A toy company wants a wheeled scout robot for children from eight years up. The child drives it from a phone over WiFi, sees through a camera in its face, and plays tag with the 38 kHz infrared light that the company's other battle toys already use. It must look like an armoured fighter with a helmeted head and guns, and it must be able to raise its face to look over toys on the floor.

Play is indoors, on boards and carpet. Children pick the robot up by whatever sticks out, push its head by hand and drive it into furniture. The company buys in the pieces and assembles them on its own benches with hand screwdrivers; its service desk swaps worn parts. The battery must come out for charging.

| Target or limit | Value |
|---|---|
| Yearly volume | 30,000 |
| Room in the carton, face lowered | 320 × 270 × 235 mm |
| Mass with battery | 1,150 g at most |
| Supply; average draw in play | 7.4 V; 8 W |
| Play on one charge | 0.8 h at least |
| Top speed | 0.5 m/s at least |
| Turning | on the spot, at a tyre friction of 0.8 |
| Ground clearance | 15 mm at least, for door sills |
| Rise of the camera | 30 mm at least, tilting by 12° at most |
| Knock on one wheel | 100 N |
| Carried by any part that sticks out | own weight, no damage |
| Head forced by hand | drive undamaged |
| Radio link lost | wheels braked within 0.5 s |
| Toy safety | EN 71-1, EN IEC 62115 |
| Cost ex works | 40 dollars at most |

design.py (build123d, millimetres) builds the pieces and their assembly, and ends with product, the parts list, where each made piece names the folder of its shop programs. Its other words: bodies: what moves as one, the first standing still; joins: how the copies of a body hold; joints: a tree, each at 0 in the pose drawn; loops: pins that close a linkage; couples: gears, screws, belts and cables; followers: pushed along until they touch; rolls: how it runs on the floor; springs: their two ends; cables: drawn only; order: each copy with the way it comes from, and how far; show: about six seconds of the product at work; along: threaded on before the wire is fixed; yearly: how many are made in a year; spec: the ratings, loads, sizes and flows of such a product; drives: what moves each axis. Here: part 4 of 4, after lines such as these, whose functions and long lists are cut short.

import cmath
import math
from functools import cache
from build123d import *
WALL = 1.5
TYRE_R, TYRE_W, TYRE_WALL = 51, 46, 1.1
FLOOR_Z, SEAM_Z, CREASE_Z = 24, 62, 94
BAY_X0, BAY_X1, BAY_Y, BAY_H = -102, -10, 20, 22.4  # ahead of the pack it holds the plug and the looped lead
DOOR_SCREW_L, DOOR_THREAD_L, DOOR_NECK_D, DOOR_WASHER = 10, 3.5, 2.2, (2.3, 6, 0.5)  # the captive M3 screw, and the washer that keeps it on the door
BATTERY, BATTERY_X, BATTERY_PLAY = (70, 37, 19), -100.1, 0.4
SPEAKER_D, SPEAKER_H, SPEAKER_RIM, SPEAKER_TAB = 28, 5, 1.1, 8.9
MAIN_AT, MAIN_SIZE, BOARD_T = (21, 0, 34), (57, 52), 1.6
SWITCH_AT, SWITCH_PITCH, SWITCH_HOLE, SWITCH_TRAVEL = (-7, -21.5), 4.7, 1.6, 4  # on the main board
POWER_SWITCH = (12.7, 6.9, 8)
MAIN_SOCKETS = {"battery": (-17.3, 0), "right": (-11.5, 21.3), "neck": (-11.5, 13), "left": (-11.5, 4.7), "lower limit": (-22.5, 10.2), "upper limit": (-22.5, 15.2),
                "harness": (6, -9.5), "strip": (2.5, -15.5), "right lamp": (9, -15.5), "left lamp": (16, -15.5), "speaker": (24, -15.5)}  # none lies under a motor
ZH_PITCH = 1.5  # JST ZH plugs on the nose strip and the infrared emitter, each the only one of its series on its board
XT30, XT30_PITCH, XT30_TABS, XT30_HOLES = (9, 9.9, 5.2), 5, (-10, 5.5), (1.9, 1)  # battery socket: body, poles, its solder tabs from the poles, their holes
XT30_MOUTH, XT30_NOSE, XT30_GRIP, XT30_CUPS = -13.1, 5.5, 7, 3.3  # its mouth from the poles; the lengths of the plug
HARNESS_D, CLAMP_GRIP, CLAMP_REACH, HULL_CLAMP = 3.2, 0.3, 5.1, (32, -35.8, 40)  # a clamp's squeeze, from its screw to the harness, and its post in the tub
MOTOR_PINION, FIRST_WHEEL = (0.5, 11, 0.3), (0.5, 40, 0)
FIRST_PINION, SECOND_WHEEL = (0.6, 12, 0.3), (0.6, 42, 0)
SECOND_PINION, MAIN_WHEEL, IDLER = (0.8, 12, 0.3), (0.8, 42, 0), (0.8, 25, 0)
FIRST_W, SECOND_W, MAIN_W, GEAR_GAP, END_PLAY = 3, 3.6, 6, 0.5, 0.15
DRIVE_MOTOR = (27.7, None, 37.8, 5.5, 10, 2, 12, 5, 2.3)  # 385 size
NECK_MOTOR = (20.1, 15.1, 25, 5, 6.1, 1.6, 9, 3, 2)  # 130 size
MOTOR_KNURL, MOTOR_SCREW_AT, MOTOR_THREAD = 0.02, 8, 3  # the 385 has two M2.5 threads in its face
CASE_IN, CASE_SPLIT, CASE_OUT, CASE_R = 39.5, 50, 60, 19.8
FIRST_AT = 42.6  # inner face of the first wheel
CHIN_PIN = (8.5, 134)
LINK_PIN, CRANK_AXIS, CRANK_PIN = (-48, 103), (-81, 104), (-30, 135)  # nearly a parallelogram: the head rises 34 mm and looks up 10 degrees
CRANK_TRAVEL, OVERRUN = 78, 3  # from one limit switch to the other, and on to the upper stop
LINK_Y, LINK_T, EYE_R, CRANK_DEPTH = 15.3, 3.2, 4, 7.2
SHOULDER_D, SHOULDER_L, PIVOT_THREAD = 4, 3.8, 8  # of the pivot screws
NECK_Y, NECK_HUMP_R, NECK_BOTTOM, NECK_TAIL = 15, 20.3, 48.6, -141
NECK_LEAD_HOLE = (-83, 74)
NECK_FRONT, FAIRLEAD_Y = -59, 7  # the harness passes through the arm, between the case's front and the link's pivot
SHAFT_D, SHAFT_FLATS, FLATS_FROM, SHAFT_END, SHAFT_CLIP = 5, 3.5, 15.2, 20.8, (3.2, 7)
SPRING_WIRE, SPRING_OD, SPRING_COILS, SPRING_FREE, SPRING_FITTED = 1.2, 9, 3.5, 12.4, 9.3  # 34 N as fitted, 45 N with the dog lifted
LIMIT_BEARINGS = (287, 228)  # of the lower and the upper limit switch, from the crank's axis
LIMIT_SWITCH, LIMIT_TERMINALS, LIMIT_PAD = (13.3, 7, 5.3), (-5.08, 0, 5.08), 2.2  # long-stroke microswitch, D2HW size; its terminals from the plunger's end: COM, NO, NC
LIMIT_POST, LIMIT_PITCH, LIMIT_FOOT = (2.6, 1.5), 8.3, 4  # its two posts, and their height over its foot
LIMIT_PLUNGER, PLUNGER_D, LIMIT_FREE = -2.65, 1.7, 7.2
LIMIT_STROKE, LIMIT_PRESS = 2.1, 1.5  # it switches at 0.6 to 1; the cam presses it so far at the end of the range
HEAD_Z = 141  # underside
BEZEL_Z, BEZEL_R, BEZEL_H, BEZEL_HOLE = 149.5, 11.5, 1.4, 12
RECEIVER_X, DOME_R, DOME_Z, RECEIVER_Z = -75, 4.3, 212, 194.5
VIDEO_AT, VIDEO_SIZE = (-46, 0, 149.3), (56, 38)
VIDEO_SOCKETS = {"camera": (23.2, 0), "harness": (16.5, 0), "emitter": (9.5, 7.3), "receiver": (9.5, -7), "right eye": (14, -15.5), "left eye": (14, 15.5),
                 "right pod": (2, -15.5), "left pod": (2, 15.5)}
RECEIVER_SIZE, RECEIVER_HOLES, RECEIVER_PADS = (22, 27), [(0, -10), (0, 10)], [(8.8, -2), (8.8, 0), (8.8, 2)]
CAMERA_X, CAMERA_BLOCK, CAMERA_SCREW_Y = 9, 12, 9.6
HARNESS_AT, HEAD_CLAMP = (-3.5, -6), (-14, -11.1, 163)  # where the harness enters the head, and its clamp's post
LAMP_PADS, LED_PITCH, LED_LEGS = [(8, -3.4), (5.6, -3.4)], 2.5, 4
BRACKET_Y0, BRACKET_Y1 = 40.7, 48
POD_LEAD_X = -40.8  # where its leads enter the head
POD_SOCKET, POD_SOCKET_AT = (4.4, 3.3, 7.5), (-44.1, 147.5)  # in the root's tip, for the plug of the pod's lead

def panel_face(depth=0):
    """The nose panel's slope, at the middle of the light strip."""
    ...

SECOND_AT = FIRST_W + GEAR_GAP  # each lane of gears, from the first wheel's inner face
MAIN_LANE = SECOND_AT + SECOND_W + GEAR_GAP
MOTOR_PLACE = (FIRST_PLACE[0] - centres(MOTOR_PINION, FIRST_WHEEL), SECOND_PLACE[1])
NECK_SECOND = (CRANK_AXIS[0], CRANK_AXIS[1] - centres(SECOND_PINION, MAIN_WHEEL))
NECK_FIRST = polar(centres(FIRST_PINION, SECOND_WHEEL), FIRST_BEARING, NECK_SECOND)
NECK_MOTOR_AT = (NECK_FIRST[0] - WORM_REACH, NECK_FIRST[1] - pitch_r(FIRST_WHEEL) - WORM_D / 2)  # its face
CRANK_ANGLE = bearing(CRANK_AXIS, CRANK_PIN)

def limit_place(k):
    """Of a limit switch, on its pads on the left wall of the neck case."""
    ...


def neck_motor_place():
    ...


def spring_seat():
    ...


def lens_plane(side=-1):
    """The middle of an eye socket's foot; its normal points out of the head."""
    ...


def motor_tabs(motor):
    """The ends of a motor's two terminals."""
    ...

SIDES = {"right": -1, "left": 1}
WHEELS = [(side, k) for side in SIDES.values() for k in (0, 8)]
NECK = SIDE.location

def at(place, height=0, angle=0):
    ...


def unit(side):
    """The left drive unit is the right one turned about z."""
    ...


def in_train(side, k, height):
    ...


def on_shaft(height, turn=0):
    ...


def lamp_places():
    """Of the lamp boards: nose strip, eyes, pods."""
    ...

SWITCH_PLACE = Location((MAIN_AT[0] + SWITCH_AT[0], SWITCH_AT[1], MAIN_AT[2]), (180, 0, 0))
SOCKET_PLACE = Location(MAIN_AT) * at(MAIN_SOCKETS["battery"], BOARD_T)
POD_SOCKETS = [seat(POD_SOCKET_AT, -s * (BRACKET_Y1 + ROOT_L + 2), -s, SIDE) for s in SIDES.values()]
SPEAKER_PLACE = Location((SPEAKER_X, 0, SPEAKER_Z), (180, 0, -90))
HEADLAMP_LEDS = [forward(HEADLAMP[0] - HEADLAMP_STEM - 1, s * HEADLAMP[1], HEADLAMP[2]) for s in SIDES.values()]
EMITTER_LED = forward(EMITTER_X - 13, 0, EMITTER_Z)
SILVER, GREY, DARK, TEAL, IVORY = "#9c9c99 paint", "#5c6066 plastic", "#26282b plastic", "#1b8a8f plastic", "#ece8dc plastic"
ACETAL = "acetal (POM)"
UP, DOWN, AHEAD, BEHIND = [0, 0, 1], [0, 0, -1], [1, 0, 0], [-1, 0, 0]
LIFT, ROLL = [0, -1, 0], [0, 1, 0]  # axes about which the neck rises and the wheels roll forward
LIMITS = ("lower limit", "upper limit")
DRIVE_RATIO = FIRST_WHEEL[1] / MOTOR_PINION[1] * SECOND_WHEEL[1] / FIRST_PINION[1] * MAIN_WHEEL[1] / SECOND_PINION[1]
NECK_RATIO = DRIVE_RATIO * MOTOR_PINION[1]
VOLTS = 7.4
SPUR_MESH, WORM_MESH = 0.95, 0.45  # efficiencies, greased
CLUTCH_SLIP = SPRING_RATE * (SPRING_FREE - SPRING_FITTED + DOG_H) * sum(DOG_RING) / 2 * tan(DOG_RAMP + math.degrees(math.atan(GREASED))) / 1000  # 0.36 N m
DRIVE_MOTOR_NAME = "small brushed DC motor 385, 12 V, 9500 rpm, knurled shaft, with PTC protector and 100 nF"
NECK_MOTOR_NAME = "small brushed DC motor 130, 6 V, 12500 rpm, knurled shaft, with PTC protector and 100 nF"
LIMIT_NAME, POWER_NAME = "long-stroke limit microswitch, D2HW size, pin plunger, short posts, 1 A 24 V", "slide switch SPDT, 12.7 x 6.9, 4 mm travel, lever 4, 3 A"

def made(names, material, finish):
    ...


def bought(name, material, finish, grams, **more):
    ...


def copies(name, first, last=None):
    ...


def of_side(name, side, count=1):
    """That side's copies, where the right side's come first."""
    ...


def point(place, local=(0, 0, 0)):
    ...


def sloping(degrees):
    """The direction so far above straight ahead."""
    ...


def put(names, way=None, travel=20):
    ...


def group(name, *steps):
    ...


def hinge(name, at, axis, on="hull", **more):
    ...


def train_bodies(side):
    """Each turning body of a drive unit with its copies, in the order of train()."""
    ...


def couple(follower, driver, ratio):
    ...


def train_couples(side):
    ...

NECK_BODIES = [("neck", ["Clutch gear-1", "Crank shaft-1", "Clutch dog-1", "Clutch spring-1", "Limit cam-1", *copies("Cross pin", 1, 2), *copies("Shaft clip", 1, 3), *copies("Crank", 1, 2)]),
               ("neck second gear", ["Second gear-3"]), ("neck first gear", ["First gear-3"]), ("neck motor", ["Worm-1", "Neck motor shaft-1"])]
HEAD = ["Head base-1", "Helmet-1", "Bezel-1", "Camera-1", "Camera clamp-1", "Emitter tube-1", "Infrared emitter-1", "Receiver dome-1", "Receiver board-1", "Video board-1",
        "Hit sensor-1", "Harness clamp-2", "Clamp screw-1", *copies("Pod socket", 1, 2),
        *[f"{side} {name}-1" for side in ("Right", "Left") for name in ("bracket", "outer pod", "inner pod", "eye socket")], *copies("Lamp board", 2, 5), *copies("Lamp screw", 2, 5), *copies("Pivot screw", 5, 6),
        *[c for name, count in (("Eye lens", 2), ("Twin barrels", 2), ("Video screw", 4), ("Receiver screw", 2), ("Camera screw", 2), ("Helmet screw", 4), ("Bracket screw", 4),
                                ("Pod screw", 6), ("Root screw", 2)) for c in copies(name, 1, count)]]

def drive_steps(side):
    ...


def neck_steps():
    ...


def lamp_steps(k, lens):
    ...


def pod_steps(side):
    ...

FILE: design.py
def head_steps():
    """The brackets' leads and the harness are plugged in and clamped while the head is open, and the helmet's leads with the helmet held above it."""
    brackets = [step for k, (name, s) in enumerate(SIDES.items(), 1) for step in (put(f"@bracket {k}", [0, s, 0], 10), put(of_side("Bracket screw", s, 2), [0, s, 0]))]
    return [*[group(f"eye {k}", *lamp_steps(1 + k, f"{name.title()} eye socket-1"), put(f"Eye lens-{k}", lens_plane(s).z_dir, 12)) for k, (name, s) in enumerate(SIDES.items(), 1)],
            *[group(f"bracket {k}", put(f"{name.title()} bracket-1"), put(f"Pod socket-{k}", [0, s, 0], 10)) for k, (name, s) in enumerate(SIDES.items(), 1)],
            group("emitter", put("Emitter tube-1"), put("Infrared emitter-1", BEHIND, 12)),
            group("receiver", put("Receiver board-1"), put("Hit sensor-1", UP, 10)),
            group("helmet", put("Helmet-1"), put("Receiver dome-1", DOWN, 60), put("@receiver", DOWN, 60), put(copies("Receiver screw", 1, 2), DOWN, 50), put("@emitter", AHEAD, 25)),
            group("head", put("Head base-1"), put("Video board-1", UP, 40), put(copies("Video screw", 1, 4), UP, 40), put("Camera-1", UP), put("Camera clamp-1", UP), put(copies("Camera screw", 1, 2), UP),
                  *brackets, put("Harness clamp-2", UP), put("Clamp screw-1", UP), put("@eye 1", UP), put("@eye 2", UP),
                  put("@helmet", UP, 45), put(copies("Helmet screw", 1, 4), DOWN, 45), put("Bezel-1", AHEAD, 8))]


def hull_steps():
    """Each piece of armour gets its lamp first, is set in its collars, and is screwed down at once."""
    under_panel = [-v for v in panel_face().z_dir]
    armour = [step for k, name in enumerate(("@ridge 1", "@ridge 2", "@panel")) for step in (put(name, UP, 30), put(copies("Armour screw", 2 * k + 1, 2 * k + 2), DOWN, 50))]
    return [group("main board", put("Main board-1"), put("Battery socket-1", UP, 6), put(["Power switch-1", "Power lever-1"], DOWN, 6)),
            group("strip", *lamp_steps(1, "Light strip-1")),
            group("panel", put("Nose panel-1"), put("@strip", under_panel, 6)),
            *[group(f"headlamp {k}", put(f"Headlamp lens-{k}"), put(f"Headlamp-{k}", BEHIND, 8)) for k in (1, 2)],
            *[group(f"ridge {k}", put(f"{name.title()} ridge-1"), put(f"@headlamp {k}", AHEAD, 12)) for k, name in enumerate(SIDES, 1)],
            group("nose", put("Upper hull-1"), *armour),
            group("housing", put("Centre housing-1"), put("Rear dome-1", UP, 10), put(copies("Dome screw", 1, 2), DOWN, 45))]


def on_both_sides(right, left, travel=20):
    return [put(right, [0, -1, 0], travel), put(left, [0, 1, 0], travel)]


def final_steps():
    """The hull's front stays open until the head is on: there the harness is clamped and plugged in, and then the nose's lamps.
    Each pod is plugged into its bracket's tip before it slides on, and the pack hangs on its lead while it is plugged in."""
    slide_on, lift = SHAFT_END - LINK_Y + 0.2, [0, 0, 3]
    return [put("Tub-1"), put("Door insert-1", DOWN, 12), put("Speaker-1", UP, 45), put("Speaker clamp-1", UP, 45), put("@main board", UP, 70), put(copies("Floor screw", 9, 12), UP, 70),
            put("@right drive", UP, 75), put("@left drive", UP, 75), put("@neck gearbox", UP, 55), put(copies("Floor screw", 1, 8), UP, 100),
            put("@housing", UP, 70), put(copies("Hull screw", 5, 8), DOWN, 90), put("Neck link-1", UP, 20), *on_both_sides("Pivot screw-1", "Pivot screw-2"),
            *[{"put": [f"Crank-{k}"], "path": [[0, s * slide_on, 0], [0, 0, 35]]} for k, s in enumerate(SIDES.values(), 1)], put(copies("Shaft clip", 2, 3), sloping(CRANK_ANGLE + 90), 25),
            put("@head", UP, 20), *on_both_sides(["Pivot screw-3", "Pivot screw-5"], ["Pivot screw-4", "Pivot screw-6"]), put("Harness clamp-1", UP, 70), put("Floor screw-13", UP, 70),
            {"put": ["@nose"], "path": [lift, [30, 0, 0], [0, 0, 45]]}, put(copies("Hull screw", 1, 4), DOWN, 90),
            *on_both_sides("Right side box-1", "Left side box-1"), put(copies("Box screw", 1, 4), DOWN),
            *on_both_sides("@pod 1", "@pod 2"), put(copies("Root screw", 1, 2), UP),
            *[step for names in (("@wheel 1", "@wheel 3"), ("@wheel 2", "@wheel 4")) for step in on_both_sides(*names, 35)],
            *[step for name in ("Wheel face", "Wheel screw") for step in on_both_sides(copies(name, 1, 2), copies(name, 3, 4), 25)],
            *[{"put": [f"{name.title()} fender-1"], "path": [lift, [0, s * 76, 0]]} for name, s in SIDES.items()], put(copies("Fender screw", 1, 4), UP, 30),
            put("Battery pad-1", DOWN, 20), {"put": ["Battery plug-1"], "path": [[-XT30_NOSE - 1, 0, 0], [0, 0, -20]]}, put("Battery-1", DOWN, 25), put("Door washer-1", DOWN, 6),
            {"put": ["Battery door-1"], "turn": {"at": [BAY_X1, 0, FLOOR_Z + WALL], "axis": LIFT, "angle": 7}, "path": [[-3.4, 0, 0], [0, 0, -10]]}, put("Door screw-1", DOWN, 12)]


def cable(d, colour, body, points):
    """Through the points in turn; body is one name, or one for each point."""
    bodies = [body] * len(points) if isinstance(body, str) else body
    ways = [(Vector(*points[min(k + 1, len(points) - 1)]) - Vector(*p)).normalized() + (Vector(*p) - Vector(*points[max(k - 1, 0)])).normalized() if 0 < k < len(points) - 1
            else Vector(*points[min(k + 1, len(points) - 1)]) - Vector(*points[max(k - 1, 0)]) for k, p in enumerate(points)]
    return {"d": d, "finish": f"{colour} plastic", "through": [[b, [round(v, 2) for v in p], [round(v, 3) for v in way.normalized()]] for b, p, way in zip(bodies, points, ways)]}


def socket(board, place, height=0, offset=(0, 0)):
    return [board[0] + place[0] + offset[0], board[1] + place[1] + offset[1], board[2] + BOARD_T + height]


def twin(d, body, starts, route, board, place, pitch, apart=(0, 1, 0), across=False):
    """A red and a black lead, side by side from a part's terminals along the route into a socket, whose pins lie along x or across."""
    pin = lambda s: (0, s * pitch / 2) if across else (s * pitch / 2, 0)
    return [cable(d, colour, body, [*start, *[[v + s * 0.55 * d * a for v, a in zip(p, apart)] for p in route], *[socket(board, place, h, pin(s)) for h in (7, 0)]])
            for colour, s, start in zip(("red", "black"), (-1, 1), starts)]


def leaving(place, ends, way, run=2):
    """The first two points of each lead from a part's terminals."""
    return [[point(place, p), point(place, [v + run * w for v, w in zip(p, way)])] for p in ends]

def hull_cables():
    main, leads = MAIN_SOCKETS, []
    cups, end = XT30_MOUTH - XT30_GRIP - XT30_CUPS, BATTERY_X + BATTERY[0]
    for colour, s in (("red", -1), ("black", 1)):  # 85 mm of lead, looped round the plug: the pack comes right out before it is unplugged
        loop = [(end + 4, -6, 41.5), (end + 10, -14, 39), (end + 14, -13, 31.5), (end + 14.5, 0, 30), (end + 13, 13, 31.5), (end + 8, 15, 37), (end + 4, 8, 38.5)]
        leads.append(cable(1.6, colour, "hull", [(end, -3, 41.5 + s), *[(x, y, z + s) for x, y, z in loop], point(SOCKET_PLACE, (cups, s * XT30_PITCH / 2, XT30[2] / 2))]))
    for (name, s), route in zip(SIDES.items(), ([(-18, 13, 70), (2, 19, 58)], [(20, -10, 70), (10, -2, 58)])):
        leads += twin(1.2, "hull", leaving(unit(s) * at(MOTOR_PLACE, CASE_IN, 90), motor_tabs(DRIVE_MOTOR), DOWN, 1), route, MAIN_AT, main[name], 2, across=True)
    starts = [[point(NECK * neck_motor_place(), (x, -y, z)) for y in (1, 9, NECK_Y + 1.5)] for x, _, z in motor_tabs(NECK_MOTOR)]
    leads += twin(1.1, "hull", starts, [(-124, 23, 63), (-106, 25, 65), (-92, 26, 65), (-72, 24, 61), (-45, 22, 54), (0, 15, 53)], MAIN_AT, main["neck"], 2, across=True)
    for k, inside in enumerate(((-76, 9, 77), (-93, 9, 80))):
        starts = leaving(NECK * limit_place(k), [(x, -LIMIT_FOOT - 3.5, LIMIT_SWITCH[2] / 2) for x in LIMIT_TERMINALS[:2]], (0, -1, 0), 1)
        hole = [(NECK_LEAD_HOLE[0] + 1.2 - 2.4 * k, y, NECK_LEAD_HOLE[1]) for y in (12, 16.5)]
        leads += twin(0.9, "hull", starts, [inside, *hole, (-75, 21 + 2 * k, 69), (-45, 17 + 2 * k, 57), (-10, 11 + 5 * k, 52)], MAIN_AT, main[LIMITS[k]], 1.25, UP)
    leads += twin(1, "hull", leaving(SPEAKER_PLACE, [(x, -SPEAKER_TAB, -3.8) for x in (-1.35, 1.35)], DOWN, 6), [(51, -9, 48)], MAIN_AT, main["speaker"], 1.25)
    loop = lambda y: [(92, y, 66), (88, y, 50), (76, y, 48), (70, y - 2, 62), (58, y - 4, 70), (45, y / 2 - 14, 60)]  # 60 mm spare: the nose is held ahead of the tub while they are plugged in
    leads += twin(0.9, "hull", leaving(lamp_places()[0], [(*p, 0) for p in LAMP_PADS], DOWN), [(83, -1, 93), (86, 0, 87), (87, 0, 78), *loop(0)], MAIN_AT, main["strip"], ZH_PITCH)
    for (name, s), lamp in zip(SIDES.items(), HEADLAMP_LEDS):
        route = [(111.5, s * 22, 82), (107, s * 21, 89.5), (94, s * 22, 92), (86.5, s * 26.5, 90), (85.5, s * 27, 83), (88, s * 19, 74), *loop(s * 8)]
        leads += twin(0.9, "hull", leaving(lamp, [(x * LED_PITCH / 2, 0, 1 - LED_LEGS) for x in (-1, 1)], DOWN, 1.5), route, MAIN_AT, main[f"{name} lamp"], 1.25)
    return leads


def harness():
    """Clamped in tub and head. Between the gearbox's arm and the head's floor it runs free, behind the link and parallel to it, so that the lift asks only 4 mm more of it;
    the loop in the hull holds 40 mm spare."""
    held = lambda post, along: [(post[0] + u, post[1] + CLAMP_REACH, post[2] + HARNESS_D / 2 - CLAMP_GRIP / 2) for u in along]
    plugged = lambda board, place, heights: [socket(board, place, h) for h in heights]
    hull = [*plugged(MAIN_AT, MAIN_SOCKETS["harness"], (0, 10)), (35, -13, 56), (46, -24, 53), *held(HULL_CLAMP, (7, 0, -6)), (17, -22, 50), (8, -12, 66), (-2, -2, 78), (-12, 10, 66),
            (-26, 10, 54), (-42, 8, 57), (-51, 4, 72), (NECK_FRONT + 4, 0, 92), (NECK_FRONT + 4, 0, 107)]
    head = [(HARNESS_AT[0] - 1.5, HARNESS_AT[1], HEAD_Z - 3), (*HARNESS_AT, HEAD_Z + 3), (*HARNESS_AT, 156), *held(HEAD_CLAMP, (3, -3)), (-26, -3, 162), *plugged(VIDEO_AT, VIDEO_SOCKETS["harness"], (5, 0))]
    return cable(HARNESS_D, "black", ["hull"] * len(hull) + ["head"] * len(head), hull + head)


def head_cables():
    """The helmet's leads and those in the pods are looped, with 45 mm spare for plugging them in."""
    video, boards, back = VIDEO_SOCKETS, lamp_places(), CAMERA_X - CAMERA_BLOCK / 2
    leads = [cable(0.3, "white", "head", [(back, 2, BEZEL_Z), (back - 8, 2, BEZEL_Z + 1), socket(VIDEO_AT, video["camera"], 1, (5, 2)), socket(VIDEO_AT, video["camera"], 1, (2, 2))])]
    route = [(-26, 4, 189), (-48, 9, 187), (-62, 8, 178), (-57, 9, 166), (-43, 8, 165)]
    leads += twin(0.9, "head", leaving(EMITTER_LED, [(x * LED_PITCH / 2, 0, -LED_LEGS) for x in (-1, 1)], DOWN), route, VIDEO_AT, video["emitter"], ZH_PITCH)
    for k, (pad, colour) in enumerate(zip(RECEIVER_PADS, ("yellow", "black", "red"))):
        start = leaving(Pos(RECEIVER_X, 0, RECEIVER_Z), [(*pad, 0)], DOWN, 4)[0]
        route = [(x, k + y, z) for x, y, z in ((-58, -6, 186), (-36, -10, 188), (-16, -12, 185), (-13, -12, 176), (-30, -12, 171))]
        leads.append(cable(0.9, colour, "head", [*start, *route, *[socket(VIDEO_AT, video["receiver"], h, (0, 1.25 * (k - 1))) for h in (7, 0)]]))
    for k, (name, s) in enumerate(SIDES.items()):
        pads, x, z = [(*p, 0) for p in LAMP_PADS], *POD_SOCKET_AT
        leads += twin(0.9, "head", leaving(boards[1 + k], pads, DOWN), [(-13, s * 17, 160), (-19, s * 16.5, 160), (-26, s * 15.5, 162)], VIDEO_AT, video[f"{name} eye"], 1.25, UP)
        tails = leaving(POD_SOCKETS[k], [(u, 0, -POD_SOCKET[2]) for u in (-0.6, 0.6)], DOWN)
        route = [*[(u, s * y, z) for u, y in ((POD_LEAD_X - 1, BRACKET_Y1), (POD_LEAD_X, BRACKET_Y0), (POD_LEAD_X, 33))], (-43, s * 28, 154), (-45, s * 20, 161)]
        leads += twin(0.9, "head", tails, route, VIDEO_AT, video[f"{name} pod"], 1.25, AHEAD)
        loop = [(-36, 97, 148), (-50, 102, 151), (-66, 96, 152), (-66, 84, 151), (-54, 79, 149), (x, 73, z)]
        for colour, u, start in zip(("red", "black"), (-0.6, 0.6), leaving(boards[3 + k], pads, DOWN)):
            leads.append(cable(0.9, colour, "head", [*start, *[(a, s * b, c + u) for a, b, c in loop], point(POD_SOCKETS[k], (u, 0, -3))]))
    return leads


product = {
    "name": "Scout robot FX-102",
    "yearly": 30000,
    "pieces": {
        **made(["Tub", "Upper hull", "Nose panel", "Helmet", "Bezel", "Wheel face", "Twin barrels",
                *[f"{side} {name}" for side in ("Right", "Left") for name in ("ridge", "side box", "fender", "outer pod", "inner pod")]], "ABS", SILVER),
        **made(["Centre housing", "Rear dome", "Head base", "Right bracket", "Left bracket", "Battery door"], "ABS", GREY),
        **made(["Rim", "Drive case", "Drive cover", "Harness clamp", "Right neck case", "Left neck case", "Neck link", "Speaker clamp", "Camera clamp", "Emitter tube"], "ABS", DARK),
        **made(["Eye lens", "Light strip", "Headlamp lens"], "PC", TEAL),
        **made(["Right eye socket", "Left eye socket"], "ABS", "black plastic"),
        **made(["Receiver dome"], "PC", "black plastic"),
        **made(["Tyre"], "TPE", "black rubber"),
        **made(["Battery pad"], "foam", "black foam"),
        **made(["First gear", "Second gear", "Centre gear", "Idler", "Axle gear", "Clutch gear", "Clutch dog", "Limit cam"], ACETAL, IVORY),
        **made(["Crank"], ACETAL, DARK),
        **made(["Pinion", "Worm"], "brass C360", "brass"),
        **made(["Axle"], "cold-heading steel 23MnB4, class 8.8", "zinc steel"),
        **made(["Crank shaft"], "free-cutting steel 11SMnPb30", "zinc steel"),
        **made(["Clutch spring"], "stainless steel 304", "stainless steel"),
        **made(["Main board", "Video board", "Receiver board", "Lamp board"], "FR4", "green"),
        **{f"{name} screw": {"bought": "TAPPING 2.6x8"} for name in ("Hull", "Armour", "Dome", "Box", "Clamp", "Drive", "Neck", "Camera", "Helmet", "Pod", "Root", "Floor", "Lamp", "Video", "Receiver")},
        **{name: {"bought": "TAPPING 2.6x10"} for name in ("Bracket screw", "Fender screw")},
        "Motor screw": {"bought": "ISO7045 M2.5x4"},
        "Door screw": bought("captive pan head screw M3 x 10, neck 2.2, thread 3.5 long", "steel", "zinc steel", 0.7,
                             threads=[{"male": True, "d": 3, "pitch": 0.5, "from": [0, 0, DOOR_THREAD_L - DOOR_SCREW_L], "to": [0, 0, -DOOR_SCREW_L]}]),
        "Door washer": bought("push-on retaining washer for M3 screws, 2.3 x 6 x 0.5", "nylon", "white plastic", 0.02, flexible=True),
        "Door insert": {"bought": "INSERT M3x4"},
        "Wheel screw": {"bought": "ISO7045 M3x8", "finish": "blackened steel"},  # with a thread-locking patch
        "Pivot screw": bought("shouldered thread-forming screw 2.6 x 8, shoulder 4 x 3.8", "steel", "zinc steel", 0.9,
                              threads=[{"male": True, "d": 2.6, "pitch": -1.17, "from": [0, 0, 0], "to": [0, 0, -PIVOT_THREAD]}]),
        **{name: {"bought": "ISO2338 2x18"} for name in ("Drive pin", "Neck pin")},
        "Axle clip": {"bought": "DIN6799 2.3"},
        "Shaft clip": {"bought": "DIN6799 3.2"},
        "Cross pin": {"bought": "ISO2338 2x16"},
        "Inner bush": bought("sintered bronze bush 3 x 6 x 4", "sintered bronze SINT-A50, oil-soaked", "bronze, brass-coloured", 0.55),
        "Outer bush": bought("sintered bronze bush 5 x 9 x 5", "sintered bronze SINT-A50, oil-soaked", "bronze, brass-coloured", 1.45),
        "Drive motor": bought(DRIVE_MOTOR_NAME, "steel", "zinc steel", 75.2,
                              threads=[{"male": False, "d": 2.5, "pitch": 0.45, "from": [s * MOTOR_SCREW_AT, 0, 0], "to": [s * MOTOR_SCREW_AT, 0, -MOTOR_THREAD]} for s in (-1, 1)]),
        "Drive motor shaft": bought(DRIVE_MOTOR_NAME, "steel", "steel", 0.48),
        "Neck motor": bought(NECK_MOTOR_NAME, "steel", "zinc steel", 16.6),
        "Neck motor shaft": bought(NECK_MOTOR_NAME, "steel", "steel", 0.3),
        "Limit switch": bought(LIMIT_NAME, "pbt", "black plastic", 0.7),
        "Limit plunger": bought(LIMIT_NAME, "pbt", "red plastic", 0.01),
        "Power switch": bought(POWER_NAME, "zinc steel", "zinc steel", 1.54),
        "Power lever": bought(POWER_NAME, "pom", "black plastic", 0.3),
        "Speaker": bought("mylar loudspeaker 28 mm, 8 ohm, 0.5 W", "zinc steel", "zinc steel", 5.5),
        "Battery": bought("lithium-ion battery pack 7.4 V 1.5 Ah, 2 x 18650, with protection and balancing board and its thermistor in the sleeve", "cells in a PVC sleeve", "blue plastic", 80),
        "Battery plug": bought("XT30 plug, female, on the pack's lead, 15 A", "nylon and brass", "yellow plastic", 1),
        "Battery socket": bought("XT30PW socket, male, for boards, 15 A", "nylon and brass", "yellow plastic", 1.2),
        "Pod socket": bought("in-line socket, 2 ways, 1.25 mm pitch, keyed, 1 A", "nylon and brass", "white plastic", 0.1),
        "Hit sensor": bought("infrared receiver 38 kHz, 3.3 V 1 mA, leaded, in a round 5 mm body", "epoxy", "black plastic", 0.3),
        "Camera": bought("camera module 720p, fixed focus, USB, 3.3 V 0.4 W", "plastic and glass", "black plastic", 2.5),
        "Headlamp": {"bought": "LED 3", "finish": "clear"},
        "Infrared emitter": bought("infrared LED 5 mm, 940 nm, 50 mA, 0.07 W", "epoxy", "clear", 0.3),
    },
    "bodies": {
        "hull": ["Tub-1"],
        **dict(train_bodies(-1) + train_bodies(1) + NECK_BODIES),
        "neck link": ["Neck link-1", *copies("Pivot screw", 3, 4)],
        "head": HEAD,
        "lower limit": ["Limit plunger-1"], "upper limit": ["Limit plunger-2"], "power": ["Power lever-1"],
    },
    "joins": [  # the tyres' beads are stretched on their seats
        *[[f"{a}-{k}", f"{b}-{k}", "press"] for a, b, count in (("Tyre", "Rim", 4), ("Axle gear", "Axle", 4), ("Pinion", "Drive motor shaft", 2), ("Worm", "Neck motor shaft", 1))
          for k in range(1, count + 1)],
        *[[f"{a}-{k}", f"{b}-{k}", "glue"] for a, b, count in (("Headlamp", "Headlamp lens", 2), ("Bezel", "Helmet", 1), ("Emitter tube", "Helmet", 1), ("Infrared emitter", "Emitter tube", 1),
                                                               ("Light strip", "Nose panel", 1)) for k in range(1, count + 1)],
        *[[f"{bush}-{k}", f"{half}-{(k + 1) // 2}", "press"] for bush, half in (("Inner bush", "Drive case"), ("Outer bush", "Drive cover")) for k in range(1, 5)],
        *[[copy, "Crank shaft-1", "press"] for copy in copies("Cross pin", 1, 2)],
        *[[copy, "Left neck case-1", "glue"] for copy in copies("Limit switch", 1, 2)],
        ["Battery pad-1", "Tub-1", "glue"], ["Door insert-1", "Tub-1", "press"], ["Battery plug-1", "Battery socket-1", "press"],
        ["Battery socket-1", "Main board-1", "solder"], ["Hit sensor-1", "Receiver board-1", "solder"], ["Pod socket-1", "Right bracket-1", "glue"], ["Pod socket-2", "Left bracket-1", "glue"],
        ["Eye lens-1", "Right eye socket-1", "glue"], ["Eye lens-2", "Left eye socket-1", "glue"],
        ["Headlamp lens-1", "Right ridge-1", "glue"], ["Headlamp lens-2", "Left ridge-1", "glue"], ["Power switch-1", "Main board-1", "solder"],
    ],
    "joints": [
        *[hinge(name, point(in_train(s, k, FIRST_AT + (MAIN_LANE + MAIN_W / 2 if k < 9 else SECOND_AT))), ROLL) for s in SIDES.values() for k, (name, _) in enumerate(train_bodies(s))],
        hinge("neck", point(on_shaft(0)), LIFT, range=[0, CRANK_TRAVEL]),  # ended by the limit switches; the clutch, which slips at 0.36 N m, is no joint
        hinge("neck second gear", point(NECK, (*NECK_SECOND, SECOND_AT)), LIFT),
        hinge("neck first gear", point(NECK, (*NECK_FIRST, 0)), LIFT),
        hinge("neck motor", point(NECK, (*NECK_MOTOR_AT, 0)), AHEAD),
        hinge("neck link", point(NECK, (*LINK_PIN, 0)), LIFT),
        hinge("head", point(NECK, (*CRANK_PIN, 0)), LIFT, on="neck"),
        *[{"name": name, "type": "slide", "on": "hull", "moves": name, "at": point(NECK * limit_place(k), (LIMIT_PLUNGER, LIMIT_FREE, LIMIT_SWITCH[2] / 2)), "axis": sloping(LIMIT_BEARINGS[k]),
           "range": [-pressed, round(LIMIT_STROKE - pressed, 2)]} for k, (name, pressed) in enumerate(zip(LIMITS, (LIMIT_PRESS, 0)))],
        {"name": "power", "type": "slide", "on": "hull", "moves": "power", "at": point(SWITCH_PLACE, (0, 0, POWER_SWITCH[2])), "axis": BEHIND, "range": [0, SWITCH_TRAVEL]},
    ],
    "loops": [{"between": ["neck link", "head"], "at": point(NECK, (*CHIN_PIN, 0)), "axis": LIFT}],
    "couples": [
        *train_couples(-1), *train_couples(1),
        *[couple(a, b, ratio) for a, b, ratio in zip(NECK_BODIES[1:], NECK_BODIES, (-MAIN_WHEEL[1] / SECOND_PINION[1], -SECOND_WHEEL[1] / FIRST_PINION[1], -FIRST_WHEEL[1]))],
    ],
    "followers": [{"joint": name, "between": [f"Limit plunger-{k}", "Limit cam-1"], "toward": -1} for k, name in enumerate(LIMITS, 1)],
    # Peak: a wheel motor at its bridge's limit of 1.25 A, and the clutch. Speed: the wheels run free on the pack's voltage, 0.7 m/s; the neck is loaded.
    "drives": [
        *[{"joint": f"{name} front wheel", "by": of_side("Drive motor", s) + of_side("Drive motor shaft", s), "rated": round(0.008 * DRIVE_RATIO * SPUR_MESH ** 7, 2),
           "peak": round(0.013 * DRIVE_RATIO * SPUR_MESH ** 7, 2), "speed": round(9500 * VOLTS / 12 * 6 / DRIVE_RATIO)} for name, s in SIDES.items()],
        {"joint": "neck", "by": ["Neck motor-1", "Neck motor shaft-1"], "rated": round(0.0007 * NECK_RATIO * WORM_MESH * SPUR_MESH ** 2, 2), "peak": round(min(0.35, CLUTCH_SLIP), 2), "speed": round(10000 * 6 / NECK_RATIO)},
    ],
    "rolls": {"along": AHEAD, "wheels": [[f"{name} {end} wheel", tyre] for name, s in SIDES.items() for end, tyre in zip(("front", "rear"), of_side("Tyre", s, 2))]},
    "springs": [{"copy": "Clutch spring-1", "from": ["neck", point(on_shaft(spring_seat()))], "to": ["neck", point(on_shaft(spring_seat() + SPRING_FITTED))]}],
    # Rails: 7.4 V, 3.5 A with all three motors at their limits, from the pack through its XT30 plug (15 A), a 4 A resettable fuse and a MOSFET (15 milliohms at most when warm), whose gate alone the slide switch works,
    #   to three bridges of four MOSFETs (10 A), each with a gate driver and a shunt, by which the controller limits its current.
    #   3.3 V, 2 A from a step-down converter on the main board: controller, speaker, lamps, and through the harness all in the head. The pack is charged outside, by its plug.
    # Drive motors: a bridge each, 0.7 A in a turn and limited to 1.25 A, on a 2 A plug and two leads of 0.2 mm2.
    # Neck motor: a third bridge, limited to 0.6 A and held to 6 V by PWM, on the same plug and leads.
    # Limit switches: two leads each, from COM and NO, to inputs of the controller. Speaker: a transistor. Headlamps and nose strip: one more, and two leads each.
    # Harness of eight cores: 3.3 V and ground twice, serial link, reset and boot, to the video board. That board feeds the camera by its ribbon,
    #   the infrared emitter and the eye and pod lamps by a transistor each, and reads the hit sensor.
    # The bridges brake a motor by shorting it: the neck within 4 degrees, at switches that trip 4 to 7 degrees before its range ends, and the wheels 0.4 s after the link is lost.
    #   There is no encoder or stop button: the worm holds the head, and the slide switch cuts all.
    "cables": [*hull_cables(), harness(), *head_cables()],
    "order": [*drive_steps(-1), *drive_steps(1), *neck_steps(), *hull_steps(), *head_steps(), *pod_steps(-1), *pod_steps(1),
              *[group(f"wheel {k}", put(f"Rim-{k}"), put(f"Tyre-{k}", [0, side, 0], TYRE_W + 2)) for k, (side, _) in enumerate(WHEELS, 1)], *final_steps()],
    "show": [
        {"move": {"power": SWITCH_TRAVEL}, "seconds": 0.2},
        {"light": True, "seconds": 0.3},
        {"move": {"roll": 320}, "seconds": 1.5},
        {"move": {"neck": CRANK_TRAVEL / 2}, "seconds": 0.8},
        {"move": {"neck": CRANK_TRAVEL}, "seconds": 1},
        {"move": {"neck": CRANK_TRAVEL / 2, "roll": 160}, "seconds": 1.2},
        {"move": {"neck": 0, "roll": 0}, "seconds": 1.2},
    ],
    "spec": {"grams": 1150, "volts": VOLTS, "watts": 8, "run_hours": 0.8},
}
